We build arc-welding cells for small steel fabricators and buy the robots for them. We need a floor-mounted six-axis robot arm for arc welding; the control cabinet, torch and wire feeder are our own.

1. Volume is 400 arms a year, at no more than 14,000 euros each without cabinet.
2. It carries 5 kg at the tool flange, with the centre of mass up to 100 mm in front of the flange and 60 mm off its axis. It also carries our 8 kg wire feeder above the elbow; we make the saddle to suit.
3. Reach is 1,423 mm from the vertical axis to the wrist centre, with a swing of at least ±140°.
4. Joint speeds from base to flange are at least 140, 140, 200, 350, 350 and 750°/s.
5. It returns to a point within ±0.1 mm.
6. The torch's hose package is 40 mm across. It must reach the flange without catching on fixtures.
7. Torch brackets fit ISO 9409-1-63-4-M6.
8. Our floor plates have four M16 threads on a 230 mm square. Our hoist limits the arm to 140 kg.
9. The supply is 400 V three-phase, with an average draw of 2 kW. Our leads end in a size 16 B plug with 40 contacts and earth, and a 12-contact M23 plug with 24 V and RS-422, over which the cabinet reads the motor positions.
10. It works among spatter and grinding dust, sealed to IP54.
11. As ISO 10218-1 asks, the first three axes need hard stops that hold at full speed, reach and load. Every axis must hold still when power fails.
12. Customers' fitters change belts and hose packages on site with hand tools.

The maker is a general machine builder with machining, sheet-metal, welding, moulding and assembly shops. It buys from foundries, forges, extruders, gear cutters, heat treaters, platers and drive suppliers.

The designer's answer:

**Loads at full stretch**

1. The shoulder sets the arm's size. With everything level, estimated masses and centres give 9.81 × (13.8×0.30 link arm + 15.1×0.68 elbow + 11.5×0.96 wrist + 1.9×1.27 head + 5×1.42 tool + 8×0.76 feeder) = 403 N m. The elbow needs about 118 N m by the same sum.
2. At A5 the tool hangs 190 mm out, √(180² + 60²). That is 49 N × 0.19 m, or 10 N m with the head's own weight. A6 sees 49 N × 0.06 m = 2.9 N m.

**Getting the hose to the torch**

3. A hose beside the forearm is cheap, but it swings outside the wrist and catches on fixtures. I run it inside: a 50 mm bore through A4 and another through the flange leave 5 mm round the 40 mm hose.
4. A fork would hold A5 on both sides but enclose the hose. A one-sided forearm leaves the wrist's middle open, with a trough open underneath.
5. The A6 gearmotor is 142 mm long and would make the head bulky, with wires crossing A5. Both wrist motors therefore sit at the forearm's root and drive by AT5 belts. A6 goes on through A5 by a cross shaft, mitre gears and a spur pair. No wire crosses A5 or A6.

**Reach and drives**

6. The shoulder stands 180 forward, the link arm is 600, and the forearm runs 620 at an elbow offset of 170. Reach is 180 + 600 + √(620² + 170²) = 1,423 mm.
7. A motor on the A1 axis would block the cables. It stands 100 mm behind, on a 35:65 spur stage and a hollow reducer. A2 uses the same motor, gears and reducer, so the price benefits from 800 equal sets a year.
8. Drives, need against rated torque, and motor speed at full joint speed:
   - A1: 1.5 kW, 121:1, 420 N m rated and 900 peak. About 55 kg m² at stretch gives 900/55 = 16 rad/s², before rotor inertia. 26 rpm × 121 = 3,140 of 3,300 rpm.
   - A2: the same drive, 403 of 420 N m.
   - A3: 0.75 kW on the axis, 101:1, 118 of 190 N m; 3,820 of 4,500 rpm.
   - A4: 0.2 kW, belt and strain-wave unit, 80:1. The tool bent sideways takes 9 N m, and the wrist about 6 if its mass lies 50 mm off axis, of 36; 5,200 of 6,000 rpm.
   - A5: 0.1 kW, 100:1, 10 of 16 N m; 6,500 of 8,000 rpm.
   - A6: 0.1 kW, 38:1, 2.9 of 8.8 N m; 5,470 of 8,000 rpm, plus about 670 when A5 turns too.
9. The reducers' own bearings carry A1 to A5, and a crossed roller bearing of 60 × 76 × 8 carries A6. The static tilting moment is about 500 N m at A1 and 80 N m at A4. The suppliers must confirm both with dynamic loads added.

**Light links on a heavy foot**

10. The link arm is a cored A356 casting, about 100 × 54 mm at the waist with 10 mm walls. 900 N m over a section modulus of about 60,000 mm³ is 15 MPa; the A2 stop's 26 kN at 104 mm makes it 45, and T6 yields near 165. In iron with the same walls it would gain about 11 kg and the shoulder 32 N m, so 435 N m would exceed the rating.
11. Column, elbow, wrist housing, swing frame and belt cover are A356 too. The base adds nothing to any axis, so it is ductile iron, which also suits the rib that takes the A1 stop.
12. Milling the link arm from solid would start from over 30 kg for a piece of about 6.5 kg. Sand casting serves the price at 400 a year.

**Play at the torch**

13. A6 has gears after its gearhead, and the last pair's play reaches the torch undivided. The last wheel is split, and a C-spring turns its halves apart with about 3 N m. That is only about 2% over the 2.94 N m of an off-centre tool, and harder acceleration can open the play, so a stronger spring must be worked out. About 2 arcmin is expected.

**Stopping an overrun**

14. On A1 a 42CrMo4 dog carries two aluminium cups to a rib in the base. A cup folds 13 mm at about 20 kN, which takes 260 J. It is replaced after a hit.
15. A2 and A3 meet polyurethane blocks, estimated at 26 and 13 kN. All three stops start one degree beyond the software limits. A4 and A5 have software limits only.
16. Every motor has a 24 V brake. They hold 8 × 121 = 968 N m at A1 and A2, 323 at A3, 80 at A4, 40 at A5 and 15 at A6, each over twice its load.

**Cables that twist, oil that stays in**

17. Motor and resolver cables rise through a 37 mm bore on A1 and have about 370 mm to twist ±155°. Two 22 mm hoses then follow the link arm. A wrist harness crosses A4 as a coil of three turns.
18. Each motor has a resolver. A board behind the base's connector plate reads all six and sends the positions by RS-422. An earth bar bonds the motors, column, link arm and elbow.
19. A1 to A3 run in oil behind O-rings and seals. Their rooms have no vent, so A1 is filled to its level plug and A2 and A3 three quarters full. V-rings close the A4 barrel, and a steel sleeve shields the front one from spatter.

**Making**

- Sand casting and milling: base, column, link arm, elbow, wrist housing, swing frame, belt cover. Draft is 1.2°, with 3 mm of stock on most milled faces.
- Turning: tool flange, quill, A5 hub, cross shaft, hollow shaft, wrist ring, cable tube, riser, hub caps, stop cups. Bearing seats on the steel shafts are ground.
- Hobbing and case-hardening: spur wheels and pinions.
- Laser cutting, with bending where needed: plates, flat covers, brackets. The sleeve is rolled, the wheel spring bent and the foam gasket cut.
- Milling from bar: stop dog, head cap, belt adjusters, gauge seat.
- Bought: motors, reducers, belts, pulleys, mitre gears, bearings, seals, polyurethane buffers, clamps, sockets, and the resolver board, made to our drawing.

**Assembly and service**

1. Fit the A1 reducer, dog and cups to the column. Set it on the base and screw it from below, then add the cable tube and floor plate.
2. Add riser, A1 motor, A2 drive and link arm.
3. Build the elbow with its A3 and A4 drives, bolt it to the link arm and press in the hub caps.
4. Build the head round the tool flange, then join it to the wrist through the A5 unit.
5. Coil the wrist harness in the open barrel and bolt on the wrist. Add its motors and belts, and tension them.
6. Lay the cables, close the covers, fill and set the zeros.

Five M4 screws open the belt cover. One tension screw and two locking screws set each wrist belt.

**Check against the brief**

- Volume and price: not costed. Shared A1/A2 drives, sand castings and laser-cut plates serve them.
- Tool load: to be tested. By estimate every axis stays within its rated torque, but with the feeder A2 has only 4% in hand at full stretch, before cables and hose are counted. Another 1.4 kg at the wrist centre uses that up: weigh both, and choose a larger A2 reducer if they are over. Four M8 threads take the saddle.
- Reach: met, 1,423 mm. Swing: met, ±155° against ±140°.
- Speeds: met, 156, 156, 227, 390, 390 and 858°/s against 140, 140, 200, 350, 350 and 750.
- Return within ±0.1 mm: to be tested. There are no encoders on the outputs.
- Hose: met for passage, 40 mm in 50. Catching where about 270 mm lies open beside the forearm, its bending at large A5 angles, and its twist under an endless A6, are to be tested. The buyer must give its least radius and greatest twist, from which A5 and A6 need limits.
- Tool flange: partly missed. The four M6 threads and pin hole are there, but the bore replaces the centre recess. Brackets must centre on the 80 h8 rim. The standard's 40 mm recess would leave the 40 mm hose no play, so before release the buyer must choose: brackets that centre on the rim, or a thinner hose and a flange with the recess.
- Floor plate: met, four 18 mm holes on 230. Mass: met, 126 kg estimated of 140.
- Supply and plugs: met, 400 V motors, 16 B with 40 contacts and earth, 12-contact M23. Average draw of 2 kW: to be tested.
- IP54: to be tested.
- Hard stops on A1 to A3: provided, to be tested by overrun. A drive still pushing at A1 adds 900 N m × 0.131 rad = 118 J, and by the same sum about 225 J at A2 and 70 J at A3, so longer cups and larger blocks must be worked out first. Holding without power: met by the brakes.
- Service with hand tools: met for belts, though the hose must come out before the A4 belt can. The hose has to be threaded through two bores, so the buyer must confirm that its ends pass 50 mm.
- Near the ends of A2 and A3 the wrist can meet the floor, base or A1 motor. Programs must keep out of those poses. This stays open: the buyer must confirm that the cabinet can block them, or the ranges must shrink.

design.py (build123d, millimetres) builds the pieces and their assembly, and ends with product, the parts list, where each made piece names the folder of its shop programs. Its other words: bodies: what moves as one, the first standing still; joins: how the copies of a body hold; joints: a tree, each at 0 in the pose drawn; couples: gears, screws, belts and cables; order: each copy with the way it comes from, and how far; show: about six seconds of the product at work; stands: false if it is held, hung or bolted down; mounted: what a wall, door or bench holds; yearly: how many are made in a year; spec: the ratings, loads, sizes and flows of such a product; drives: what moves each axis; tools: tool points with their payload; harnesses: wires and cables with their ends, holds and runs, cut to length; tolerances: datums, sizes and fits that matter, by piece. Part 1 of 4:

FILE: design.py
"""Six-axis arc-welding robot with a hollow wrist: 5 kg payload, 1423 mm reach.

Each casting is drawn in the frame of its link: x forward, y to the robot's left, z up.
An outline or profile is a list of corners (u, v), or (u, v, radius) where the corner is rounded.
"""
import math
from bisect import bisect
from collections import namedtuple
from functools import cache
from itertools import accumulate

from build123d import *


WAYS = {"+X": (1, 0, 0), "-X": (-1, 0, 0), "+Y": (0, 1, 0), "-Y": (0, -1, 0), "+Z": (0, 0, 1), "-Z": (0, 0, -1)}
Holes = namedtuple("Holes", "places d depth")  # each place lies in a mouth, its z pointing out of the metal
Gear = namedtuple("Gear", "module teeth width thinning", defaults=[0.025])  # thinning: off each tooth for backlash, in modules
Motor = namedtuple("Motor", "side pilot pcd screw flange stator brake length cap shaft reach rotor socket way")
Reducer = namedtuple("Reducer", "ratio od flange grip pcd angles screw body top spigot depth "
                                "out_d out_z out_pcd out_angles out_screw shaft bore end collar in_pcd in_screw")
FlatUnit = namedtuple("FlatUnit", "ratio spigot step pcd angles screw out_d out_z out_pcd out_angles out_screw cup bore cam")
Belt = namedtuple("Belt", "length width driver driven")  # teeth of the two pulleys
Buffer = namedtuple("Buffer", "height width length radius")  # along the axis, along the radius, along its stroke; from the axis


def frame(origin, z="+Z", x=None):
    """A place whose z and x axes point the ways given."""
    x = x or ("+Y" if z in ("+X", "-X") else "+X")
    return Location(Plane(origin, x_dir=WAYS.get(x, x), z_dir=WAYS.get(z, z)))


def lift(at, z):
    return at * Pos(0, 0, z)


def toward(at, target):
    """The place turned about its z so that its x points to the target."""
    aim = (at.inverse() * target).position
    return at * Rot(0, 0, math.degrees(math.atan2(aim.Y, aim.X)))


def polar(r, angle):
    return r * math.cos(math.radians(angle)), r * math.sin(math.radians(angle))


def spaced(count, start=0):
    return tuple(start + 360 * k / count for k in range(count))


def spots(at, points):
    return [at * Pos(u, v) for u, v in points]


def circle_of(at, pcd, angles):
    return spots(at, [polar(pcd / 2, a) for a in angles])


def corners(w, h, r=0, u=0, v=0):
    return [(u - w / 2, v - h / 2, r), (u + w / 2, v - h / 2, r), (u + w / 2, v + h / 2, r), (u - w / 2, v + h / 2, r)]


def grid(w, h, u=0, v=0):
    return [c[:2] for c in corners(w, h, 0, u, v)]


def flared(d, low, high, c=1):
    """Profile of a bore with both mouths chamfered."""
    return [(d / 2 + c, low), (d / 2, low + c), (d / 2, high - c), (d / 2 + c, high)]


def turned(point, angle):
    return polar(math.hypot(*point), angle + math.degrees(math.atan2(point[1], point[0])))


def wedge(buffer, middle, half, rise=0):
    """Outline of a stop between two buffers that stand half to each side of the angle middle; rise: from the parting to their middle."""
    beside = buffer.length / 2 - rise * math.tan(math.radians(DRAFT))
    return [turned((buffer.radius + out * buffer.width / 2, -side * beside), middle + side * half) for side, out in ((-1, -1), (-1, 1), (1, 1), (1, -1))]


def buffer_seats(at, buffer, middle, half):
    """The two drafted faces of such a stop."""
    c, s = polar(1, DRAFT)
    return [at * Rot(0, 0, middle + side * half) * frame((buffer.radius, -side * buffer.length / 2, 0), (0, side * c, s), (0, -side * s, c)) for side in (-1, 1)]


def buffer_threads(buffer, seats, depth=13):
    return Holes([seat * Pos(side * (buffer.height / 2 - 7), 0) for seat in seats for side in (-1, 1)], 5, depth)


def raised(holes, z):
    return [lift(p, z) for p in holes.places]


def clearing(holes, grip):
    """Clearance holes in the piece that lies over these threads."""
    return Holes(raised(holes, grip), CLEAR[holes.d], grip)


# ---------------------------------------------------------------- axes and pose
SHOULDER_X, SHOULDER_Z, LINK_LENGTH, ELBOW_RISE, FOREARM, FLANGE_X = 180, 400, 600, 170, 620, 80
# Zero: facing forward, link arm upright, forearm level.
POSE = {"A1": 44, "A2": -27, "A3": 3, "A4": -25, "A5": 22, "A6": 0}
# Near the ends of A2 and A3 the wrist can meet the floor, the base or the A1 motor; programs must keep out of those poses.
LIMITS = {"A1": (-155, 155), "A2": (-90, 155), "A3": (-200, 80), "A4": (-165, 165), "A5": (-140, 140)}  # A6 is endless
BASE = Rot(0, 0, -90)
COLUMN = BASE * Rot(0, 0, POSE["A1"])
LINK = COLUMN * Pos(SHOULDER_X, 0, SHOULDER_Z) * Rot(0, POSE["A2"], 0)
ARM = LINK * Pos(0, 0, LINK_LENGTH) * Rot(0, POSE["A3"], 0)
WRIST = ARM * Pos(0, 0, ELBOW_RISE) * Rot(POSE["A4"], 0, 0)
SWING = WRIST * Pos(FOREARM, 0, 0) * Rot(0, POSE["A5"], 0)

# ---------------------------------------------------------------- standards
PITCH = {3: 0.5, 4: 0.7, 5: 0.8, 6: 1, 8: 1.25, 10: 1.5, 12: 1.75, 16: 1.5}  # M16 is the fine thread of the wrist sockets
CLEAR = {3: 3.4, 4: 4.5, 5: 5.5, 6: 6.6, 8: 9, 10: 11}
CAP_HEAD = {3: (5.5, 2.5), 4: (7, 3), 5: (8.5, 4), 6: (10, 5), 8: (13, 6), 10: (16, 8)}  # ISO 4762: head, key
BUTTON_HEAD = {3: (5.7, 1.65, 2), 4: (7.6, 2.2, 2.5), 5: (9.5, 2.75, 3)}  # ISO 7380: head, height, key
DRAFT, STOCK, LEAD, PRESS, PLAY, BEARING_FIT, SLIDE = 1.2, 3, 0.5, 0.04, 0.06, 0.01, 0.03
HUB_PRESS, PLUG_PRESS, CLIP_PLAY = 0.06, 0.18, 0.1
RING_FIT, NEEDLE_FIT = 0.015, 0.02  # off the seats of outer rings that turn (within M6) and of a drawn needle cup (N6)
EDGE_BREAK = 0.3  # on milled edges that a hand meets, while small pieces are tumbled
PASSAGE = 50  # for the torch hose, through A4 and A6
OVERRUN, BUFFER_GRIP = 1, 4  # degrees from a limit to its buffer; under a buffer's screws
DOWEL_D, DOWEL_LENGTH, CORD, GROOVE_W, GROOVE_DEPTH = 5, 16, 2, 2.7, 1.6

# ---------------------------------------------------------------- bought drives
# Motors: the flange face is z = 0 and the shaft points to +z; stator, brake and length end so far behind it.
MAIN_MOTOR = Motor(110, 95, 130, 8, 9, 104, 148, 186, 68, 19, 36, 62, 26, 1)
ELBOW_MOTOR = Motor(80, 70, 90, 5, 8, 84, 118, 134, 56, 19, 36, 46, 20, -1)
ROLL_MOTOR = Motor(55, 40, 63, 4, 6, 54, 80, 96, 42, 9, 20, 30, 18, -1)
WRIST_MOTOR = Motor(40, 30, 46, 3, 5, 64, 94, 112, 34, 8, 25, 22, 12, 0)  # its sockets are on its tail
TOOL_MOTOR = WRIST_MOTOR._replace(stator=94, brake=124, length=142)  # the same behind a planetary gearhead
# Reducers: the case seats on z = 0 with its spigot below; the output looks to +z.
MAIN_REDUCER = Reducer(65, 174, 42, 32, 156, spaced(12, 15)[1:-1], 8, 174, 42, 138, 6, 124, 54, 102, spaced(12, 15), 10, 56, 47, 14, 70, 58, 5)
ELBOW_REDUCER = Reducer(101, 136, 44, 34, 122, spaced(12, 15), 6, 136, 44, 106, 6, 92, 58, 60, spaced(12), 8, 34, 19, 5, 34, 0, 0)
ROLL_REDUCER = Reducer(50, 116, 9, 9, 108, spaced(12, 15), 4, 100, 20, 100, 28, 92, 24, 82, spaced(12), 4, 58, 55, 36, 74, 65, 4)
# A5 stands on its circular spline; the flexspline's brim and the bearing's outer ring are its output, and the maker carries the wave generator.
TILT_REDUCER = FlatUnit(100, 59, 3, 52, spaced(12, 15), 3, 80, 18.5, 72, spaced(12), 3, 43, 20, (0.5, 7))
PILOT_HEIGHT = 2.5
# Parallel keys by shaft: width, length, rise, depth of the keyway; the 29 is a thin hollow hub
KEYS = {19: (6, 25, 2.5, 2.8), 9: (3, 14, 1.2, 1.4), 8: (3, 14, 1.2, 1.4), 29: (2, 6, 0.8, 1)}


def case_threads(seat, unit, depth):
    return Holes(circle_of(seat, unit.pcd, unit.angles), unit.screw, depth)


def output_threads(seat, unit, angles=None):
    return Holes(circle_of(lift(seat, unit.out_z), unit.out_pcd, angles or unit.out_angles), unit.out_screw, 2 * unit.out_screw)


def input_threads(seat, unit):
    return Holes(circle_of(lift(seat, -unit.end) * Rot(180, 0, 0), unit.in_pcd, spaced(6)), unit.in_screw, unit.in_screw + 2.4)


def motor_threads(seat, motor, depth):
    return Holes(circle_of(seat, motor.pcd, spaced(4, 45)), motor.screw, depth)


# ---------------------------------------------------------------- gears and belts
MAIN_WHEEL, MAIN_PINION = Gear(2, 65, 14), Gear(2, 35, 15)
TOOL_WHEEL, TOOL_PINION = Gear(1, 71, 6), Gear(1, 19, 12)
SPLIT_WHEEL = TOOL_WHEEL._replace(width=3)
MAIN_CENTRES, TOOL_CENTRES = (w.module * (w.teeth + p.teeth) / 2 for w, p in ((MAIN_WHEEL, MAIN_PINION), (TOOL_WHEEL, TOOL_PINION)))
MAIN_HUB = 36, 12, 5  # of the pinion: diameter, length, set screw
WHEEL_PILOT, WHEEL_WEB, WHEEL_DISH = 3, 5, 100
# AT5 belts; one pulley of each has no flanges, so that the belt slides on.
BELT_PITCH, CORD_RISE, BELTS = 5, 0.6, {4: Belt(340, 10, 30, 48), 5: Belt(710, 6, 25, 25), 6: Belt(860, 6, 25, 32)}
PULLEY_W, A4_PULLEY_W = 9, (14, 20)
MITRE, MITRE_BACK, MITRE_BORE, MITRE_HUB, MITRE_SHIM = Gear(1.25, 20, 5.5, 0.002), 20, 8, 19, (8.1, 10, 0.5)
MITRE_PIN, MITRE_PIN_LENGTH, HALF_TOOTH = Holes([frame((MITRE_HUB / 2, 0, 17), "+X")], 3, MITRE_HUB), 18, Rot(0, 0, 180 / MITRE.teeth)
SIDE_PIN = MITRE_PIN._replace(places=[HALF_TOOTH * MITRE_PIN.places[0]])


def pitch_radius(teeth):
    return teeth * BELT_PITCH / (2 * math.pi)


def belt_centres(belt):
    free = belt.length - (belt.driver + belt.driven) * BELT_PITCH / 2
    return (free + math.sqrt(free ** 2 - 8 * pitch_radius(belt.driven - belt.driver) ** 2)) / 4


def stop_sector(axis, zero, lug):
    """Where a lug that stands at the angle zero never comes: the middle, and from there to each buffer."""
    low, high = LIMITS[axis]
    return zero + 180 + (low + high) / 2 * (1 if axis == "A3" else -1), 180 - (high - low) / 2 - OVERRUN - lug


# ---------------------------------------------------------------- rotating column
COLUMN_Z, A1_SEAT_Z, A2_SEAT_Y, MAIN_GEAR_ROOM, MAIN_MOTOR_BACK = 228, 298, -17, 28, 46
A1_SEAT = frame((0, 0, A1_SEAT_Z), "-Z", "-X")
A2_SEAT = frame((SHOULDER_X, A2_SEAT_Y, SHOULDER_Z), "-Y", "-X")
A1_MOTOR, A2_ROTOR = (seat * Pos(MAIN_CENTRES, 0, -MAIN_MOTOR_BACK) for seat in (A1_SEAT, A2_SEAT))  # A2 motor behind the drum
A2_MOTOR = A2_ROTOR * Rot(0, 0, -90)
A1_PAD, A2_PAD = A1_MOTOR * Rot(180, 0, 0), A2_ROTOR * Rot(180, 0, 0)
DISC_R, DRUM_R, DRUM_Y, MOTOR_PAD = 136, 89, 33, 114
MOTOR_FIELDS = [corners(MOTOR_PAD + 10, MOTOR_PAD + more, 10) for more in (42, 8)]
# The link arm passes the bell's shoulder when it squeezes the rear buffer of A2.
BELL = [(0, 220), (DISC_R, 220), (DISC_R, 254, 7), (109, 263, 10), (101, 297, 20), (84, 330, 12), (66, 337, 20), (0, 340)]
PEDESTAL = [(0, 232), (56, 240, 8), (56, 335), (0, 335)]
WEB = [(27, 320), (27, 453, 14), (120, 453, 8), (126, 498, 6), (228, 498, 6), (234, 440), (202, 330), (200, 281, 4),
       (143, 281), (143, 305), (122, 305, 6), (112, 250), (80, 250), (80, 320)]
WEB_Y = (-13, 26)
COLUMN_LUGS = [(-108, -114, 22), (106, 124, 34)]  # x, tip y, width
BELL_ROOM = Holes([frame((0, 0, COLUMN_Z), "-Z")], 186, A1_SEAT_Z - COLUMN_Z)
GEAR_ROOMS = [Holes([seat], MAIN_REDUCER.spigot, MAIN_GEAR_ROOM) for seat in (A1_SEAT, A2_SEAT)]
MAIN_CASE_THREADS = [case_threads(seat, MAIN_REDUCER, 15) for seat in (A1_SEAT, A2_SEAT)]
MOTOR_PILOTS = [Holes([pad], MAIN_MOTOR.pilot, 4) for pad in (A1_PAD, A2_PAD)]
MOTOR_GROOVES = [Holes([pad], 102, GROOVE_DEPTH) for pad in (A1_PAD, A2_PAD)]  # mean diameter of the O-ring
PINION_ROOMS = [Holes([pad], 80, 39) for pad in (A1_PAD, A2_PAD)]
MAIN_MOTOR_THREADS = [motor_threads(pad, MAIN_MOTOR, 13) for pad in (A1_PAD, A2_PAD)]
A1_TUBE_D, A1_TUBE_BORE, A1_TUBE_TOP, A1_TUBE_FLANGE = 42, 37, 340, (72, 5)
A1_SEAL = Holes([lift(A1_SEAT, -MAIN_GEAR_ROOM)], 55, 7)
ROOF_HOLE = Holes(A1_SEAL.places, A1_TUBE_D + 2, 16)
OIL_PLUG_D, OIL_PITCH, OIL_SPOT, EYE_SPOT, TAPER_PLUG = 10, 1, 16, 32, (8, 8)
# A1 is filled to its level plug. A2 and A3 take a measured three quarters of their room, so that the oil can swell.
A2_OIL = Holes(circle_of(frame((SHOULDER_X, DRUM_Y - 2, SHOULDER_Z), "+Y"), 116, (80, -80)), OIL_PLUG_D, 20)  # drain and filler
A1_FILL = Holes([frame((-12, -48, 336))], OIL_PLUG_D, 10)
A1_LEVEL = Holes([frame((42, -70, 320), "-Y")], OIL_PLUG_D, 10)  # the oil stands halfway up the teeth of wheel and pinion
LEVEL_WAY = A1_LEVEL._replace(d=OIL_PLUG_D - OIL_PITCH, depth=26)
EYE_THREAD = Holes([frame((148, 8, 496))], 12, 24)  # for a lifting eye DIN 580 M12: shank 20.5, collar 30
# The stops take an overrun at full speed, reach and load: links, motor and gears, and the fall over the stroke; 260 J on A1, 280 on A2, 72 on A3.
# A1: a steel dog, let into the column, carries two cups round the base's trough to a rib. A cup folds up by 13 mm at 20 kN, and is then renewed
A1_BUFFER, DOG_T, DOG_H, DOG_FOOT, DOG_GRIP = Buffer(30, 30, 24, 99), 18, 37, (44, 68, 16), 7.5
CUP_WALL, CUP_FLOOR = 1.6, 2
CUP_OUTSIDE = [(A1_BUFFER.width / 2, 0), (A1_BUFFER.width / 2, A1_BUFFER.length - 2), (A1_BUFFER.width / 2 - CUP_WALL / 2, A1_BUFFER.length)]  # the thinned rim starts the first fold
CUP_INSIDE = [(CLEAR[5] / 2, 0), (CLEAR[5] / 2, CUP_FLOOR), (A1_BUFFER.width / 2 - CUP_WALL, CUP_FLOOR), (A1_BUFFER.width / 2 - CUP_WALL, A1_BUFFER.length)]
DOG = frame((A1_BUFFER.radius - A1_BUFFER.width / 2, 0, COLUMN_Z), "-Z")
DOG_OUTLINE = [(u, side * v) for side in (-1, 1) for u, v in [(0, DOG_FOOT[1] / 2 - PLAY / 2), (DOG_FOOT[0] - 7, DOG_FOOT[1] / 2 - PLAY / 2), (DOG_FOOT[0] - 1, DOG_FOOT[1] / 2 - 6)][::-side]]
DOG_BLADE, DOG_POCKET = corners(A1_BUFFER.width, DOG_T, 0, A1_BUFFER.width / 2), corners(DOG_FOOT[0] + 6, DOG_FOOT[1], 6, DOG_FOOT[0] / 2 - 3)
DOG_THREADS = Holes(spots(lift(DOG, -DOG_FOOT[2]), [(32, -22), (32, 22)]), 8, 19)
DOG_BOLTS = Holes([DOG.inverse() * p for p in raised(DOG_THREADS, DOG_GRIP)], CLEAR[8], DOG_GRIP)
DOG_SINKS = Holes(raised(DOG_BOLTS, DOG_FOOT[2] - DOG_GRIP), 14, DOG_FOOT[2] - DOG_GRIP)
A1_BUFFERS = [frame((A1_BUFFER.width / 2, side * DOG_T / 2, DOG_H - A1_BUFFER.height / 2), (0, side, 0), "+Z") for side in (-1, 1)]
A1_BUFFER_THREADS = Holes(A1_BUFFERS[:1], 5, DOG_T)
DOG_BOSS = corners(40, 24, 5, 110, 258)
# A2: a lug on the link arm meets two buffers on the column
A2_BUFFER, A2_LUG, A2_BUFFER_Y = Buffer(44, 28, 52, 104), 29, -42  # lug: degrees from its middle to the middle of the buffer that it meets
A2_SECTOR = stop_sector("A2", 90, A2_LUG)
A2_BUFFERS = buffer_seats(frame((SHOULDER_X, A2_BUFFER_Y, SHOULDER_Z), "-Y"), A2_BUFFER, *A2_SECTOR)
A2_BUFFER_THREADS = buffer_threads(A2_BUFFER, A2_BUFFERS)
A2_WEDGE = wedge(A2_BUFFER, *A2_SECTOR, -A2_BUFFER_Y)
A2_STOP = [*A2_WEDGE[:2], (-130, -76), (-130, -116), *A2_WEDGE[2:], polar(DRUM_R + 4, A2_SECTOR[0])]
A2_GAUGE_PORT = Holes([frame((SHOULDER_X, WEB_Y[0] + 3, SHOULDER_Z + A2_BUFFER.radius), "-Y")], 8, 14)  # for the zeroing gauge
A2_GAUGE_WAY = Holes([frame((SHOULDER_X, DRUM_Y, SHOULDER_Z + A2_BUFFER.radius), "+Y")], 24, 31)  # through the web to the gauge's seat
GAUGE_EAR = 22, 40, 9
HOSE_D, HOSE_PITCH, CLAMP = 22, 36, (67, 30, 18.5)  # twin clamp DIN 3015-3: length, width, height of a half
CLAMP_PLATE_T = 3
COLUMN_CLAMP = Holes([frame((173, 10, 284), "-Z")], 8, 15)
BRACKET_T, BRACKET_W, BRACKET_FOOT, BRACKET_H, BRACKET_TONGUE, BRACKET_HOLES = 2, 44, 26, 46, 28, [(-13, 0), (13, 0)]
BRACKET_HEEL, TIE_SLOT, TIE_V = 9, (5, 10), 32
COLUMN_BRACKET = frame((-10, 50, 341))
COLUMN_BRACKET_THREADS = Holes(spots(COLUMN_BRACKET, BRACKET_HOLES), 5, 9.5)
COLUMN_BRACKET_PAD, COLUMN_CLAMP_PAD = corners(60, 128, 10, 2, -35), corners(74, 52, 10, 3)
COLUMN_EARTH = Holes([COLUMN_BRACKET * Pos(-20, -17)], 5, 9.5)
# On each casting the earth lug lies between a serrated washer, which bites through the oxide, and a conical spring washer
CONTACT_WASHER, SPRING_WASHER = (5.3, 10, 0.6), (5.3, 11, 1.2)
# The riser gives the cables 370 mm along A1 to twist in
RISER, RISER_H, RISER_BUSH = frame((0, 0, COLUMN_BRACKET.position.Z)), 99, ((11.5, -8.5), (14, 8.5))  # bush: each hole and its place
RISER_PCD = 63  # outside the seat of the A1 shaft seal
RISER_THREADS = Holes(circle_of(RISER, RISER_PCD, (90, 270)), 5, 9)
RISER_BOLTS = Holes([RISER.inverse() * p for p in raised(RISER_THREADS, A1_TUBE_FLANGE[1])], CLEAR[5], A1_TUBE_FLANGE[1])
RISER_OUTSIDE = [(A1_TUBE_FLANGE[0] / 2, 0), (A1_TUBE_FLANGE[0] / 2, A1_TUBE_FLANGE[1]), (A1_TUBE_D / 2, A1_TUBE_FLANGE[1]), (A1_TUBE_D / 2, RISER_H)]
RISER_INSIDE, RISER_FLAT = flared(A1_TUBE_BORE, 0, RISER_H), A1_TUBE_D / 2 + 0.5
GAUGE_ANGLE, GAUGE_SEAT = 45, (14, 28, 14)  # for the zeroing gauge of A1; screwed down once, before the robot is measured
GAUGE = Rot(0, 0, GAUGE_ANGLE) * frame((148, 0, COLUMN_Z), "-Z")
GAUGE_HOLES = [(0, -9.5), (0, 9.5)]
GAUGE_THREADS = Holes(spots(GAUGE, GAUGE_HOLES), 4, 8)
GAUGE_PORT = Holes([frame((GAUGE_SEAT[0] / 2, 0, GAUGE_SEAT[2] / 2), "+X")], 8, GAUGE_SEAT[0])

# ---------------------------------------------------------------- base
FOOT, FOOT_T, BASE_R, BASE_H, DECK_Z, TROUGH_Z, BOSS_Z = 278, 18, 136, 226, 166, 180, 249
A1_OUTPUT_Z = A1_SEAT_Z - MAIN_REDUCER.out_z
A1_GRIP = 25
BASE_DRUM = [(0, -STOCK), (BASE_R + 1, -STOCK), (BASE_R - 4, BASE_H + STOCK), (77.6, BASE_H + STOCK), (77, BOSS_Z + STOCK), (0, BOSS_Z + STOCK)]
BASE_TROUGH = [(122, BASE_H + STOCK), (121, TROUGH_Z + 2, 3), (79, TROUGH_Z + 2, 5), BASE_DRUM[3]]
BASE_ROOM = [(0, -STOCK), (123, -STOCK), (119, DECK_Z - 1, 4), (62, DECK_Z - 1, 4), (61, A1_OUTPUT_Z - A1_GRIP - STOCK, 4), (0, A1_OUTPUT_Z - A1_GRIP - STOCK)]
BOX_X, BOX_W, BOX_H, WINDOW = -205, 184, 204, (140, 150)  # connector box
BOX_FACE = frame((BOX_X, 0, 104), "-X")
PLATE, PLATE_T = (170, 176), 4
PLATE_SCREWS = [(u, v) for u in (-78, 78) for v in (-74, 0, 74)]
PLATE_THREADS = Holes(spots(BOX_FACE, PLATE_SCREWS), 5, 11)
ANCHORS = Holes(circle_of(frame((0, 0, FOOT_T + 1)), 230 * math.sqrt(2), spaced(4, 45)), 18, FOOT_T + 1)  # M16
ANCHOR_BOSS = 36
FOOT_PINS = Holes(spots(frame((0, 0, 0), "-Z"), grid(172, 252)), 8, FOOT_T)
BASE_PILOT = Holes([frame((0, 0, BOSS_Z))], MAIN_REDUCER.out_d, BOSS_Z - A1_OUTPUT_Z)
A1_BOLTS = clearing(output_threads(A1_SEAT, MAIN_REDUCER), A1_GRIP)
A1_TUBE_SEAT = frame((0, 0, A1_OUTPUT_Z - A1_GRIP), "-Z")
BOLT_ROOM = Holes([frame((0, 0, DECK_Z - 1), "-Z")], 128, A1_OUTPUT_Z - A1_GRIP - DECK_Z + 1)
A1_TUBE_HOLE = Holes([A1_TUBE_SEAT], A1_TUBE_D, A1_GRIP)
A1_TUBE_GLAND = Holes([A1_TUBE_SEAT], A1_TUBE_D + 2 * GROOVE_DEPTH, GROOVE_W)
A1_TUBE_PCD = 58
A1_TUBE_THREADS = Holes(circle_of(A1_TUBE_SEAT, A1_TUBE_PCD, spaced(3)), 5, 9)
A1_TUBE_LENGTH = A1_TUBE_TOP - A1_TUBE_SEAT.position.Z
A1_TUBE_OUTSIDE = [(A1_TUBE_FLANGE[0] / 2, -A1_TUBE_FLANGE[1]), (A1_TUBE_FLANGE[0] / 2, 0), (A1_TUBE_D / 2 - 0.02, 0),
                   (A1_TUBE_D / 2 - 0.02, A1_TUBE_LENGTH - 2), (A1_TUBE_D / 2 - 0.7, A1_TUBE_LENGTH)]
A1_TUBE_INSIDE = flared(A1_TUBE_BORE, -A1_TUBE_FLANGE[1], A1_TUBE_LENGTH)
A1_TUBE_BOLTS = Holes(circle_of(frame((0, 0, -A1_TUBE_FLANGE[1]), "-Z"), A1_TUBE_PCD, spaced(3)), CLEAR[5], A1_TUBE_FLANGE[1])
RIB_FACE = [turned((r, DOG_T / 2 + A1_BUFFER.length), LIMITS["A1"][1] + OVERRUN) for r in (DOG.position.X, 122)]
A1_STOP = [(x, side * y) for side in (1, -1) for x, y in [(-76, RIB_FACE[0][1]), *RIB_FACE][::side]]
# The oil of A1 drains from a sump under the reducer through a hose to a plug in the drum
A1_SUMP, A1_DRAIN = Holes([frame((0, 0, A1_OUTPUT_Z))], 74, 1.5), Holes([A1_TUBE_SEAT * Pos(-33, 0)], 8, 10)
A1_DRAIN_WAY, A1_TUBE_NOTCH = Holes(A1_DRAIN.places, 7, A1_GRIP), Holes([frame((A1_DRAIN.places[0].position.X, 0, -A1_TUBE_FLANGE[1]), "-Z")], 16, A1_TUBE_FLANGE[1])
DRAIN_PORT, FITTING_H = Holes([Rot(0, 0, 115) * frame((BASE_R, 0, 60), "+X")], 8, 14.6), 18
FLOOR, FLOOR_D, FLOOR_T = frame((0, 0, 9), "-Z"), 254, 4  # closes the base from below
FLOOR_RECESS, FLOOR_SCREWS = Holes([frame((0, 0, 0), "-Z")], FLOOR_D + 2, FLOOR.position.Z), [polar(114, a) for a in spaced(4, 45)]
FLOOR_THREADS = Holes(spots(FLOOR, FLOOR_SCREWS), 5, 8)
BASE_BRACKET = frame((52, 0, 0), "-Z", "-Y")  # on the floor plate
BASE_BRACKET_THREADS = Holes(spots(BASE_BRACKET, BRACKET_HOLES), 5, FLOOR_T)
EARTH_BAR, EARTH_BAR_SIZE, EARTH_WAYS, EARTH_PITCH = frame((-77, 0, DECK_Z - 3), "-Z", "+Y"), (84, 9, 9), 11, 6
EARTH_BAR_HOLES, EARTH_BAR_PAD = [(-38, 0), (38, 0)], corners(EARTH_BAR_SIZE[0] + 16, 22, 10)
EARTH_BAR_THREADS = Holes(spots(EARTH_BAR, EARTH_BAR_HOLES), 4, 8.5)
ZERO_NOTCH = Holes(circle_of(frame((0, 0, BASE_H)), 2 * BASE_R - 7, [GAUGE_ANGLE]), 4, 10)
# On the connector plate, seen from outside with v downward
POWER_AT, POWER_CUTOUT, POWER_SCREWS = (-14, 40), (86, 35), (103, 32)  # heavy-duty housing, size 16 B
DATA_AT, DATA_CUTOUT, DATA_SCREWS = (57, 30), 20, (19.8, 19.8)  # M23 flange socket
EARTH_AT, LOCK_WASHER = (57, 62), (6.1, 11.8, 1.6)  # M6, DIN 127 B
BOARD_AT, BOARD, BOARD_T, BOARD_SCREWS, STANDOFF = (0, -32), (126, 76), 1.6, (116, 66), 12
POWER_POINTS, DATA_POINTS, BOARD_POINTS = grid(*POWER_SCREWS, *POWER_AT), grid(*DATA_SCREWS, *DATA_AT), grid(*BOARD_SCREWS, *BOARD_AT)
PANEL_TAPPED = {4: POWER_POINTS, 3: DATA_POINTS + BOARD_POINTS, 6: [EARTH_AT]}
PANEL_THREADS = [Holes(spots(Pos(0, 0, PLATE_T), points), d, PLATE_T) for d, points in PANEL_TAPPED.items()]

# ---------------------------------------------------------------- link arm
# Rows: height above A2, outer y, inner y, half width
LINK_ROWS = [(-80, -105, -62, 80), (85, -128, -69, 69), (150, -146, -86, 61), (250, -157, -101, 53), (350, -157, -103, 50),
             (440, -148, -95, 50), (500, -130, -78, 51), (550, -108, -61, 53), (656, -95, -55, 56)]
LINK_FULLNESS, LINK_WALL, LINK_ROOM = 6, 10, (88, 500)  # hollow between these heights
A3_SEAT_Y = -8
A2_OUTPUT = frame((0, A2_SEAT_Y, 0), "-Y")
A3_OUTPUT = frame((0, A3_SEAT_Y, LINK_LENGTH), "-Y")
A2_GRIP, A3_GRIP, PRESSURE_RING = 15, 10, (46, 73.6, 3)  # a steel ring spreads the load of the A3 screws
HUB_BOSSES = [(frame((0, -60, 0), "+Y"), 74), (frame((0, -53, LINK_LENGTH), "+Y"), 52)]
HUB_PILOTS = [Holes([HUB_BOSSES[0][0]], MAIN_REDUCER.out_d, 11), Holes([HUB_BOSSES[1][0]], ELBOW_REDUCER.out_d, 13)]
A2_BOLTS = clearing(output_threads(A2_OUTPUT, MAIN_REDUCER), A2_GRIP)
A3_BOLTS = clearing(output_threads(A3_OUTPUT, ELBOW_REDUCER), A3_GRIP)
A2_SINKS = Holes(raised(A2_BOLTS, 11), 17, 11)
CAP_D, CAP_SPIGOT, CAP_T = 82, 74, 3
CAP_PROFILE = [(0, -5), (CAP_SPIGOT / 2 - LEAD, -5), (CAP_SPIGOT / 2 + PRESS, -4), (CAP_SPIGOT / 2 + PRESS, 0),
               (CAP_D / 2, 0), (CAP_D / 2, 1.5), (CAP_D / 2 - 4, CAP_T), (0, CAP_T)]
CAP_THREAD = Holes([Pos(0, 0, CAP_T)], 6, CAP_T - CAP_PROFILE[0][1])  # for a puller, closed by a set screw
CAP_SEATS = [Holes([frame((0, -97, 0), "-Y")], CAP_SPIGOT, 26), Holes([frame((0, -93, LINK_LENGTH), "-Y")], CAP_SPIGOT, 17)]
DISHES = [Holes(raised(CAP_SEATS[0], 30), 132, 30), Holes(raised(CAP_SEATS[1], 17), 86, 17)]
A3_BUFFER, A3_LUG, A3_BUFFER_Y = Buffer(30, 22, 26, 83), 18, -39
LUG_ENDS = [frame((0, y + b.height / 2, z + side * b.radius), "+Y") for b, y, z, side in ((A2_BUFFER, A2_BUFFER_Y, 0, 1), (A3_BUFFER, A3_BUFFER_Y, LINK_LENGTH, -1))]
# y and z of the thick walls under the lugs of A2 and A3
LUG_BEDS = [(-70, 80), (-95, 80), (-97, 124, 10), (-90, 150), (-70, 150)], [(-70, 440), (-104, 440), (-94, 505), (-70, 505)]
LUG_NOTCHES = Holes(LUG_ENDS, 4, 3)  # the zeroing gauges of A2 and A3 drop into these
LINK_CLAMPS = Holes([frame((0, -155, z), "-Y") for z in (150, 455)], 8, 15)
STUD_HOLES = Holes(raised(LINK_CLAMPS, -LINK_CLAMPS.depth), 6.6, 57)  # the link is drawn down on its clamp pads while the hubs are bored
LINK_EARTH = Holes([frame((0, -152, 220), "-Y")], 5, 10)  # under the hoses
CLAMP_PAD, CORE_SPOT = (60, 34), 50
CLAMP_FIELD = corners(CLAMP_PAD[0] + 24, CLAMP_PAD[1] + 4, 10)
CORE_HOLES = Holes([frame((0, -103, 240), "+Y"), frame((0, -105, 360), "+Y")], 40, 6)  # DIN 443 plugs

# ---------------------------------------------------------------- arm (elbow housing) and A4 drive
A3_SEAT = frame((0, A3_SEAT_Y, 0), "-Y", "+Z")
A3_MOTOR = lift(A3_SEAT, -22)
A3_PAD = A3_MOTOR * Rot(180, 0, 0)
ELBOW_R, ELBOW_Y, NECK_Y = 70, 40, (-6, 30)
NOSE_R, NOSE_ANGLE = 96, 26
NOSE_TILT = 5  # the clamp's pad looks past the barrel's mouth, so that drill, tap and gauge come in line
NECK = [(-56, 20), (-30, 70, 40), (22, 96, 20), (26, 118), (72, 118), (72, 85, 6), (102, 10, 8), (92, -14, 12), (50, -36)]
BARREL_R, BARREL_BACK, SLEEVE_X, A4_SEAT_X, MOUTH_X, RING_X = 78.8, 8, 40, 72, 186, 190
A4_AXIS = frame((0, 0, ELBOW_RISE), "+X", "+Z")
BARREL = [(0, 2), (52, 2), (80, 26, 8), (80, SLEEVE_X - 0.5), (BARREL_R, SLEEVE_X - 0.5), (BARREL_R, MOUTH_X + 6), (0, MOUTH_X + 6)]
BARREL_FLATS = 151, 16  # for the vise, under the sleeve: across, length
COIL_ROOM_R, MOUTH_R = 71, 66  # the wrist's cables lie in a coil round the hollow shaft
BARREL_ROOM = [(0, 0), (43, 0), (43, 38), (53, 38, 3), (53, 59), (47, 59), (47, A4_SEAT_X + STOCK), (COIL_ROOM_R, A4_SEAT_X + STOCK, 3),
               (COIL_ROOM_R, MOUTH_X - 16), (MOUTH_R - STOCK, MOUTH_X - 8), (MOUTH_R - STOCK, MOUTH_X + 8), (0, MOUTH_X + 8)]
FEEDER_PAD = [polar(r, a) for r, angles in ((62, (-27, -13, 0, 13, 27)), (84, (27, -27))) for a in angles]  # inside the barrel
A3_PILOT = Holes([A3_SEAT], ELBOW_REDUCER.spigot, 8)
A3_CASE_THREADS = case_threads(A3_SEAT, ELBOW_REDUCER, 13)
A3_RECESS = Holes([frame((0, ELBOW_Y, 0), "+Y")], 114, ELBOW_Y - A3_MOTOR.position.Y)
A3_MOTOR_PILOT = Holes([A3_PAD], ELBOW_MOTOR.pilot, 14)
A3_MOTOR_GROOVE = Holes([A3_PAD], 76, GROOVE_DEPTH)
A3_MOTOR_THREADS = motor_threads(A3_PAD, ELBOW_MOTOR, 9.5)
A3_OIL = Holes(circle_of(A3_PAD, 96, (90, 180)), 8, 14)
A3_SECTOR = stop_sector("A3", -90, A3_LUG)
A3_BUFFERS = buffer_seats(frame((0, A3_BUFFER_Y, 0), "-Y"), A3_BUFFER, *A3_SECTOR)
A3_BUFFER_THREADS = buffer_threads(A3_BUFFER, A3_BUFFERS)
A3_GAUGE_PORT = Holes([frame((0, NECK_Y[0], -A3_BUFFER.radius), "-Y")], 8, 14)  # for the zeroing gauge
ARM_EARTH, EARTH_SPOT = Holes([frame((48, NECK_Y[1] - 2, 72), "+Y")], 5, 9.5), 14
NOSE = Rot(0, -NOSE_ANGLE, 0) * frame((NOSE_R, 10, 0), "+X", "-Z") * Rot(0, NOSE_TILT, 0)
ARM_CLAMP, NOSE_FIELD = Holes([NOSE], 8, 15), [(-44, 0, 10), (50, 0), (50, 12), (-44, 12)]
NOSE_SIDE, NOSE_W = NOSE * frame((0, -22, 0), "-Y"), 46
REAR_FACE = frame((BARREL_BACK, 0, ELBOW_RISE), "-X")  # u is the arm's y, v points down
# The A4 motor stands behind a belt case on the barrel's far side
BELT_CASE, BELT_CASE_Y = corners(35, 116, 5, 21.5, ELBOW_RISE + 11), 112
A4_BELT_ROOM, A4_BELT_FLOOR, A4_BELT_X = [(8, -42), (103, -23, 22), (103, 23, 22), (8, 42)], 24, 22
A4_MOTOR = frame((BARREL_BACK, belt_centres(BELTS[4]), ELBOW_RISE), "+X")
A4_PLATE, A4_PLATE_T, A4_PLATE_SLOTS, A4_PLATE_BED = corners(76, 82, 6), 5, [(21, -34.5), (21, 34.5)], corners(92, 84, 6, 76)
A4_PLATE_THREADS = motor_threads(Pos(0, 0, A4_PLATE_T), ROLL_MOTOR, A4_PLATE_T)
A4_SLOT_THREADS = Holes(spots(lift(A4_MOTOR, A4_PLATE_T) * Rot(180, 0, 0), A4_PLATE_SLOTS), 5, 9.5)
REAR_COVER_D, REAR_COVER_T, REAR_COVER_FLAT, REAR_SCREWS = 108, 4, 41, [polar(48, a) for a in (80, 145, 215, 280)]
REAR_THREADS = Holes(spots(REAR_FACE, REAR_SCREWS), 4, 7.5)
DUCT_R, DUCT_ANGLE, BUSH = 66, 35, (20, 12, 13.5)  # for the wrist's cables; bush: seat, length, bore
DUCT = Holes(circle_of(REAR_FACE, 2 * DUCT_R, [DUCT_ANGLE - 90]), 16, 96)
DUCT_SEAT = Holes(DUCT.places, *BUSH[:2])
SOCKET_PLATE, SOCKET_PLATE_SCREWS, WRIST_SOCKETS = corners(52, 72, 8, 100, -83), [(82, -55), (102, -55)], grid(24, 24, 100, -93)
SOCKET_PLATE_THREADS = Holes(spots(REAR_FACE, SOCKET_PLATE_SCREWS), 5, 9.5)
SOCKET_THREADS, SOCKET_ENDS = Holes(spots(Pos(0, 0, REAR_COVER_T), WRIST_SOCKETS), 16, REAR_COVER_T), (16, 18)
A4_SEAT, MOUTH = lift(A4_AXIS, A4_SEAT_X), lift(A4_AXIS, MOUTH_X)
A4_PILOT, A4_CASE_THREADS = Holes([A4_SEAT], ROLL_REDUCER.spigot, 14), case_threads(A4_SEAT, ROLL_REDUCER, 8.5)
MOUTH_BORE = Holes([MOUTH], 2 * MOUTH_R, 12)
# A V-ring on the barrel's mouth runs on the back of the wrist ring, and the sleeve reaches over it against spatter
MOUTH_SPIGOT, MOUTH_STEP = 140, Holes([MOUTH], 2 * BARREL_R + 4, 4)
A4_ZERO_R = MOUTH_R + 0.5  # at zero a pin goes through the wrist ring into a notch in the mouth; a set screw closes its hole
A4_ZERO = Holes([MOUTH * Pos(-A4_ZERO_R, 0)], 4, 6)
SLEEVE_T, SLEEVE_LENGTH, SLEEVE_GAP, SLEEVE_NOTCH = 1.2, RING_X - SLEEVE_X - 1, 0.6, (36, 9, 34)  # gap in degrees; notch round the neck: length, degrees to each side
SLEEVE, SLEEVE_R = lift(A4_AXIS, SLEEVE_X), BARREL_R + 0.05
SLEEVE_THREADS = Holes([Pos(x, 0, ELBOW_RISE) * Rot(a, 0, 0) * frame((0, 0, -BARREL_R), "-Z") for x in (88, 162) for a in (-30, 30)], 4, BARREL_R - COIL_ROOM_R + 0.2)
TIE_POST, TIE_POST_LENGTH = SLEEVE_THREADS._replace(places=[frame((88, BARREL_R, ELBOW_RISE), "+Y")]), 35
# For the saddle of a wire feeder, blanked as delivered
FEEDER_THREADS = Holes([Pos(x, 0, ELBOW_RISE) * Rot(a, 0, 0) * Pos(0, 0, BARREL_R) for x in (50, 90) for a in (-20, 20)], 8, 12)
SLEEVE_HOLES, FEEDER_HOLES = (Holes([SLEEVE.inverse() * p for h in sets for p in raised(h, 2)], d, 3) for sets, d in (((SLEEVE_THREADS, TIE_POST), CLEAR[4]), ([FEEDER_THREADS], 11)))
SLEEVE_SLOT = 4  # takes up the girth of the barrel as cast
# The hollow shaft carries the wrist and lines the hose's way through the reducer; z is the arm's x
SHAFT_D, SHAFT_TAIL, SHAFT_X, A4_GRIP = 66, 53.5, (-8, A4_SEAT_X + ROLL_REDUCER.out_z, 205), 9
SHAFT_BACK = [(SHAFT_TAIL / 2 - LEAD, SHAFT_X[0]), (SHAFT_TAIL / 2, SHAFT_X[0] + 1), (SHAFT_TAIL / 2, SHAFT_X[1] - 4.5), ((ROLL_REDUCER.bore - PLAY) / 2, SHAFT_X[1] - 3.5),
              ((ROLL_REDUCER.bore - PLAY) / 2, SHAFT_X[1]), (ROLL_REDUCER.out_d / 2, SHAFT_X[1])]
SHAFT_FRONT = [(ROLL_REDUCER.out_d / 2, SHAFT_X[1] + A4_GRIP), (SHAFT_D / 2 + 2, SHAFT_X[1] + A4_GRIP), ((SHAFT_D - PLAY) / 2, SHAFT_X[1] + A4_GRIP + 2),
               ((SHAFT_D - PLAY) / 2, SHAFT_X[2] - LEAD), (SHAFT_D / 2 - LEAD, SHAFT_X[2])]
SHAFT_INSIDE = flared(PASSAGE, SHAFT_X[0], SHAFT_X[2], LEAD)
A4_BOLTS = clearing(output_threads(Pos(0, 0, A4_SEAT_X), ROLL_REDUCER), A4_GRIP)
SHAFT_THREADS = Holes(circle_of(Pos(0, 0, SHAFT_X[2]), (SHAFT_D + PASSAGE) / 2, spaced(12, 15)), 4, 8.5)

# ---------------------------------------------------------------- wrist
RING_R, RING_T, RING_GRIP = 79.8, 24, 14
WRIST_X = RING_X + RING_T
RING_PROFILE = [(0, 0), (RING_R - 1, 0), (RING_R, 1), (RING_R, RING_T - 3), (RING_R - 3, RING_T), (0, RING_T)]
RING = frame((RING_X, 0, 0), "+X")
WRIST_AXIS = frame((0, 0, 0), "+X")
RING_PCD, RING_SCREWS, RING_DOWELS = 133, (-15, 20, 55, 125, 160, 195), (37.5, 177.5)
RING_SEAT = Holes([frame((0, 0, 0), "-Z")], SHAFT_D, SHAFT_X[2] - RING_X)
CABLE_WAY = 55, 2  # from the coil to the wrist's side bay
RING_DUCT = Holes([frame((*CABLE_WAY, 0), "-Z")], BUSH[0], RING_T)
RING_ZERO = Holes([frame((0, -A4_ZERO_R, RING_T))], A4_ZERO.d, RING_T)
RING_PLUG = Holes(RING_ZERO.places, 5, 7)
RING_BOLTS = Holes(circle_of(frame((0, 0, RING_T - RING_GRIP), "-Z"), RING_PCD, [-a for a in RING_SCREWS]), CLEAR[6], RING_GRIP)
RING_SINKS = Holes(raised(RING_BOLTS, RING_T - RING_GRIP), 11, RING_T - RING_GRIP)
RING_PINS = Holes(circle_of(frame((0, 0, RING_T)), RING_PCD, RING_DOWELS), DOWEL_D, 9)
SHAFT_BOLTS = Holes(raised(SHAFT_THREADS, A4_GRIP - RING_X), CLEAR[4], A4_GRIP)
WRIST_DUCT = Holes([frame((WRIST_X, *CABLE_WAY), "-X")], BUSH[0], 24)
WRIST_BACK = frame((WRIST_X, 0, 0), "-X")
WRIST_THREADS = Holes(circle_of(WRIST_BACK, RING_PCD, [-a for a in RING_SCREWS]), 6, 13)
WRIST_DOWELS = Holes(circle_of(WRIST_BACK, RING_PCD, [-a for a in RING_DOWELS]), DOWEL_D, 9)
SEAM_Y, SEAM_STOCK, BEAM_DEPTH, GASKET_T, COVER_WALL = -86, 2, 37, 1, 4
GASKET_FREE, COVER_SHIM = 1.5, (4.1, 8, GASKET_T)  # the foam is squeezed by a third, down to DIN 988 shims
SEAM = frame((0, SEAM_Y, 0), "-Y")  # u is the wrist's x, v its z
# Rows: x, lower edge, upper edge, height of the cover, depth of the beam
BEAM_ROWS = [(209, -50, 94, 30, BEAM_DEPTH), (300, -52, 94, 30, BEAM_DEPTH), (345, -48, 92, 29, BEAM_DEPTH), (385, -26, 87, 27, BEAM_DEPTH), (425, -10, 79, 26, BEAM_DEPTH),
             (500, -23, 62, 26, 32), (545, -32, 54, 26, 24), (570, -38, 51, 26, 24), (667, -47, 47, 26, 24)]
COVER_FULLNESS = 4
BEAM_ENDS = dict(start=(22, "flat"), end=(47, "z"))
BLOCK = [(209.5, -46, 22), (342, -44, 14), (380, -16, 20), (380, 82, 14), (352, 90, 30), (209.5, 90, 22)]
BLOCK_Y, TROUGH_R, TROUGH_ROOF = 78, 36, 32.5
BELT_ROOM = [(311, -40, 12), (338, -40, 20), (380, -19, 30), (424, -2, 40), (500, -15, 100), (530, -21, 8), (530, 48, 8), (500, 54, 100), (425, 69, 100),
             (360, 84, 8), (311, 84, 6)]
BEAM_ROOM = [(388, 14, 8), (424, 14, 20), (480, 2, 8), (480, 48, 8), (425, 58, 40), (388, 60, 8)]
ROOT_ROOM = corners(66, 44, 10, 271, -18)
BELT_FLOOR, BEAM_FLOOR, PLATE_FLOORS = 13, 28, {5: 16, 6: 6}  # below the seam
BAY = [(237, 37, 4), (367, 37, 4), (367, 68, 4), (350, 80, 4), (237, 80, 4)]  # for the A5 and A6 motors
BAY_Y, SIDE_BAY = 66, [(237, -34, 10), (352, -34, 24), (352, 66, 10), (237, 66, 10)]
COVER_SCREWS, COVER_GRIP, COVER_BOSS = [(398, -8), (584, -31), (584, 43), (398, 76.5), (226, 2)], 7, 14
COVER_THREADS = Holes(spots(SEAM, COVER_SCREWS), 4, 7.5)
BEAM_STUD_HOLES = Holes(COVER_THREADS.places[1:3], 3.3, 25)  # the beam is drawn down on its seam while A5 is bored
COVER_BOLTS = Holes(spots(Pos(0, 0, COVER_GRIP), COVER_SCREWS), CLEAR[4], COVER_GRIP + 1)
COVER_SINKS = Holes(raised(COVER_BOLTS, 24), 8, 24)
A5_WALL, A5_CASE_GRIP = 5.5, 3.5
A5_SEAT = frame((FOREARM, SEAM_Y + A5_WALL, 0), "+Y")
A5_PILOT = Holes([lift(A5_SEAT, 2)], TILT_REDUCER.spigot, 2)
A5_RECESS = Holes(raised(A5_PILOT, 18), TILT_REDUCER.out_d + 2, 18)
SPLINE_THREADS = case_threads(frame((0, 0, 0), "-Z"), TILT_REDUCER, 7.5)
A5_CASE_BOLTS = Holes([A5_SEAT * p for p in raised(SPLINE_THREADS, A5_CASE_GRIP)], CLEAR[3], A5_CASE_GRIP)
A5_CASE_SINKS = Holes(raised(A5_CASE_BOLTS, A5_WALL - A5_CASE_GRIP), 6.5, A5_WALL - A5_CASE_GRIP)
A5_SEAL = Holes([SEAM * Pos(FOREARM, 0)], 37, 4)
A5_HUB_HOLE = Holes(A5_SEAL.places, 34, A5_WALL)
A5_ZERO_R = 52  # at zero a pin goes through the swing frame's ear into the beam
A5_ZERO = Holes([frame((FOREARM - A5_ZERO_R, SEAM_Y + BEAM_ROWS[-1][4] + 1, 0), "+Y")], 4, 9)
WRIST_MOTOR_Z, BELT_Y = 58, {5: -91, 6: -101}
A5_MOTOR, A6_MOTOR = (SEAM * Pos(FOREARM - math.sqrt(belt_centres(BELTS[n]) ** 2 - WRIST_MOTOR_Z ** 2), WRIST_MOTOR_Z, -PLATE_FLOORS[n]) for n in (5, 6))
MOTOR_PLATE, MOTOR_PLATE_T, PLATE_SLOTS, SLOT_TRAVEL = [(-23, -43, 6), (23, -43), (23, 23, 6), (-23, 23, 6)], 3, [(-12, -33), (12, -33)], 4
TAB_W, TAB_H, TAB_U = 14, 14, MOTOR_PLATE[1][0] + 2 * MOTOR_PLATE_T  # bent up for the tension screw
MOTOR_PLATE_THREADS = motor_threads(Pos(0, 0, MOTOR_PLATE_T), WRIST_MOTOR, MOTOR_PLATE_T)
PLATE_BEDS = {5: corners(69, 72, 6, 342, 46), 6: corners(82, 72, 6, 278, 46)}
ADJUSTER, ADJUSTER_AT, ADJUSTER_HOLES = (8, 20, 12), (TAB_U + 7, MOTOR_PLATE[1][1] + TAB_W / 2), [(0, -6.5), (0, 6.5)]

ADJUSTER_THREAD = Holes([frame((ADJUSTER[0] / 2, 0, 8), "+X")], 4, ADJUSTER[0])
SLOT_THREADS = Holes(spots(A5_MOTOR, PLATE_SLOTS) + spots(A6_MOTOR, PLATE_SLOTS), 4, 8.5)
ADJUSTER_THREADS = Holes([p for m in (A5_MOTOR, A6_MOTOR) for p in spots(m * Pos(*ADJUSTER_AT), ADJUSTER_HOLES)], 3, 7)
SIDE_FACE, SIDE_COVER, SIDE_COVER_T, SIDE_WINDOW, SIDE_SCREWS = frame((298, BLOCK_Y - 2, 34), "+Y"), (138, 84), 2, (108, 70), (124, 70)
SIDE_THREADS = Holes(spots(SIDE_FACE, [c[:2] for c in corners(*SIDE_SCREWS)]), 4, 7.5)

# ---------------------------------------------------------------- swing frame and tool flange
A5_OUTPUT = frame((0, A5_SEAT.position.Y, 0), "+Y")
A5_OUTPUT_Y, QUILL_T, A5_GRIP = A5_SEAT.position.Y + TILT_REDUCER.out_z, 3, 6
SWING_FACE = frame((0, A5_OUTPUT_Y + QUILL_T / 2, 0), "-Y")
SWING_HUB = [(0, -14), (45, -11, 4), (45, 4), (0, 4)]
HEAD_R, HEAD_X, HEAD_FRONT = 46, (27, 58), 73.5  # the head ends in a cap
SWING_WEB, SWING_WEB_Z = [(-20, -64), (62, -64), (62, -26), (-20, -26, 6)], 20
SWING_EAR = corners(24, 11, 2, 5 - A5_ZERO_R, -58)
A6_AXIS = frame((0, 0, 0), "+X", "-Y")  # the pieces on A6 are drawn in this frame, so their z is the swing frame's x
SIDE_AXIS = A6_AXIS * Pos(TOOL_CENTRES, 0, 0)
CROSS_AXIS = frame((0, -TOOL_CENTRES, 0), "-Y")  # from the mitre gears' apex
SWING_PILOT = Holes([SWING_FACE], TILT_REDUCER.out_d, QUILL_T / 2)
A5_ANGLES = spaced(12)[2:-1]
A5_BOLTS = clearing(output_threads(A5_OUTPUT, TILT_REDUCER, A5_ANGLES), QUILL_T + A5_GRIP)._replace(depth=A5_GRIP)
A5_SINKS = Holes(raised(A5_BOLTS, 8)[1:-1], 6, 8)
LEDGE_W, LEDGE_DEPTH = 8, 44  # the two screws beside the head sit on ledges
A5_LEDGES = [corners(LEDGE_W, 40, LEDGE_W / 2 - 0.01, -A5_BOLTS.places[0].position.Y - LEDGE_W / 2, side * (SWING_WEB_Z + 23)) for side in (-1, 1)]
SWING_ZERO = Holes([SWING_FACE * Pos(-A5_ZERO_R, 0)], A5_ZERO.d, 9)
MITRE_ROOM, MITRE_ROOM_DEPTH = corners(35, 29, 6, 3), 30
# Filler and vent for the head's fluid gear grease, NLGI 00
GREASE_PORTS = Holes([frame((x, y, SWING_WEB_Z)) for x, y in ((-3, -39), (47, -48))], 8, 12)
# Bore, inner ring, outside, width
BEARINGS = {"698": (8, 11.5, 19, 6), "688": (8, 10.6, 16, 5), "6802": (15, 17.9, 24, 5), "A6": (60, 67.8, 76, 8)}
NEEDLE_BEARING, QUILL_CLIP, HUB_CLIP, WHEEL_CLIP = (8.06, 12, 10), (14.4, 17.9, 1.2), (21.3, 24.8, 1), (53.8, 58.4, 1.5)  # HK 0810; snap rings SW 15, SB 24, SW 55
A6_BEARING_X, FLANGE_TAIL, FLANGE_SHOULDER, WHEEL_SEAT, SPLIT_SEAT = 52, 55, 65, 58, 56
A6_WHEEL_X = A6_BEARING_X - 1 - TOOL_WHEEL.width
# The A6 wheel is split: a C-spring between two pins turns its loose half against the pinion's other flanks with 3 N m
SPRING_R, SPRING_W, SPRING_T, WHEEL_PIN, PIN_RISE = 31.5, 3.9, 2.5, (2, 5), 2.3
PIN_SPAN, WIND_UP = (teeth * 360 / TOOL_WHEEL.teeth for teeth in (5, 4))
SPLIT_X = A6_WHEEL_X - SPRING_T - CLIP_PLAY - SPLIT_WHEEL.width
WHEEL_CLIP_X, SPRING_X = SPLIT_X - WHEEL_CLIP[2], A6_WHEEL_X - (SPRING_T + CLIP_PLAY) / 2
WHEEL_PIN_HOLE = Holes([frame((SPRING_R, 0, A6_WHEEL_X), "-Z")], WHEEL_PIN[0], 4)
SPLIT_PIN_HOLE = Holes([frame((SPRING_R, 0, SPLIT_X + SPLIT_WHEEL.width))], WHEEL_PIN[0], SPLIT_WHEEL.width)
PIN_ANGLE = math.degrees(WHEEL_PIN[0] / SPRING_R)
SPRING_START, SPRING_ARC = PIN_SPAN + PIN_ANGLE / 2, 360 - PIN_SPAN - PIN_ANGLE
HEAD_FACE = lift(A6_AXIS, HEAD_X[1])
A6_PILOT = Holes([HEAD_FACE], BEARINGS["A6"][2], HEAD_X[1] - A6_BEARING_X)
A6_GEAR_ROOM = Holes([HEAD_FACE], 73.6, 22)
A6_SEAL = Holes(raised(A6_GEAR_ROOM, -A6_GEAR_ROOM.depth), 63, 5)
HEAD_HOLE = Holes(A6_SEAL.places, FLANGE_TAIL + 2, 11)
HEAD_PCD, HEAD_ANGLES, HEAD_GRIP, HEAD_DOWEL, HEAD_DOWEL_AT = 83, spaced(6, 30), 5.5, (3, 10), (52, 14.5)
HEAD_THREADS = Holes(circle_of(HEAD_FACE, HEAD_PCD, HEAD_ANGLES), 3, 7.5)
HEAD_PIN = Holes([HEAD_FACE * Pos(*HEAD_DOWEL_AT)], HEAD_DOWEL[0], 6)
# The pinion shaft is located by the bearing in the cap, through a shim. The other bearing floats in its seat,
# and a wave washer pushes it toward the cap, as the mitre gears' thrust does
SIDE_BEARINGS, PINION_X, SHAFT_TIP = (23.5, 60.5), SPLIT_X - 0.2, 9.5
WAVE_WASHER, WAVE_GAP = (15.3, 18.6, 0.25), 1  # inside, outside, strip; its height as fitted, of 1.9 free
PINION_POCKET = Holes([HEAD_FACE * Pos(TOOL_CENTRES, 0)], 22.5, 28)
SIDE_BORE = Holes(raised(PINION_POCKET, -PINION_POCKET.depth), BEARINGS["698"][2], HEAD_X[1] - PINION_POCKET.depth - SIDE_BEARINGS[0] + WAVE_GAP)
SIDE_WAY = Holes(SIDE_BORE.places, 14, 11)
# The head's cap bears on the outer ring of the A6 bearing alone and clamps it; liquid gasket fills its gap to the frame
CAP_GAP = 0.15
CAP_X = HEAD_X[1] + CAP_GAP
HEAD_LOBE = corners(-SWING_FACE.position.Y, 2 * SWING_WEB_Z, 6, -SWING_FACE.position.Y / 2)
CAP_BACK, CAP_FRONT = frame((0, 0, CAP_X), "-Z"), frame((0, 0, HEAD_FRONT))
FLANGE_D, FLANGE_T, FLANGE_PCD = 80, 12, 63  # ISO 9409-1-63-4-M6, centred on its rim; the hose's way takes the place of the recess
CAP_PILOT, CAP_HOLE = Holes([CAP_BACK], A6_PILOT.d, A6_BEARING_X + BEARINGS["A6"][3] - CAP_X), Holes([CAP_BACK], 71, HEAD_FRONT - CAP_X)
CAP_RECESS = Holes([CAP_FRONT], FLANGE_D + 1, HEAD_FRONT - FLANGE_X + FLANGE_T + 0.5)
CAP_BEARING = Holes([CAP_BACK * Pos(TOOL_CENTRES, 0)], BEARINGS["688"][2] - BEARING_FIT, SIDE_BEARINGS[1] + BEARINGS["688"][3] - CAP_X)
CAP_RELIEF = Holes(CAP_BEARING.places, 13, CAP_BEARING.depth + 0.5)
CAP_PIN = HEAD_PIN._replace(places=[Pos(*HEAD_DOWEL_AT) * CAP_BACK])
HEAD_BOLTS = Holes(circle_of(Pos(0, 0, CAP_X + HEAD_GRIP), HEAD_PCD, HEAD_ANGLES), CLEAR[3], HEAD_GRIP)
HEAD_SINKS = Holes(circle_of(CAP_FRONT, HEAD_PCD, HEAD_ANGLES), 6, CAP_HOLE.depth - HEAD_GRIP)
TOOL_FACE = frame((0, 0, FLANGE_X))
# At zero a pin lies half in the flange's rim and half in the cap
CAP_ZERO, FLANGE_ZERO = (Holes([face * Pos(-FLANGE_D / 2, 0)], 3, depth) for face, depth in ((CAP_FRONT, CAP_RECESS.depth), (TOOL_FACE, FLANGE_T)))
TOOL_THREADS = Holes(circle_of(TOOL_FACE, FLANGE_PCD, spaced(4, 45)), 6, 8)
TOOL_PIN = Holes(circle_of(TOOL_FACE, FLANGE_PCD, [0]), 6, 7)
FLANGE_SCALLOPS = Holes(circle_of(TOOL_FACE, HEAD_PCD, HEAD_ANGLES), HEAD_SINKS.d, FLANGE_T)  # the cap's screws pass here
FLANGE_BACK, FLANGE_STEP = HEAD_X[0] + 1, SPLIT_X + CLIP_PLAY / 2
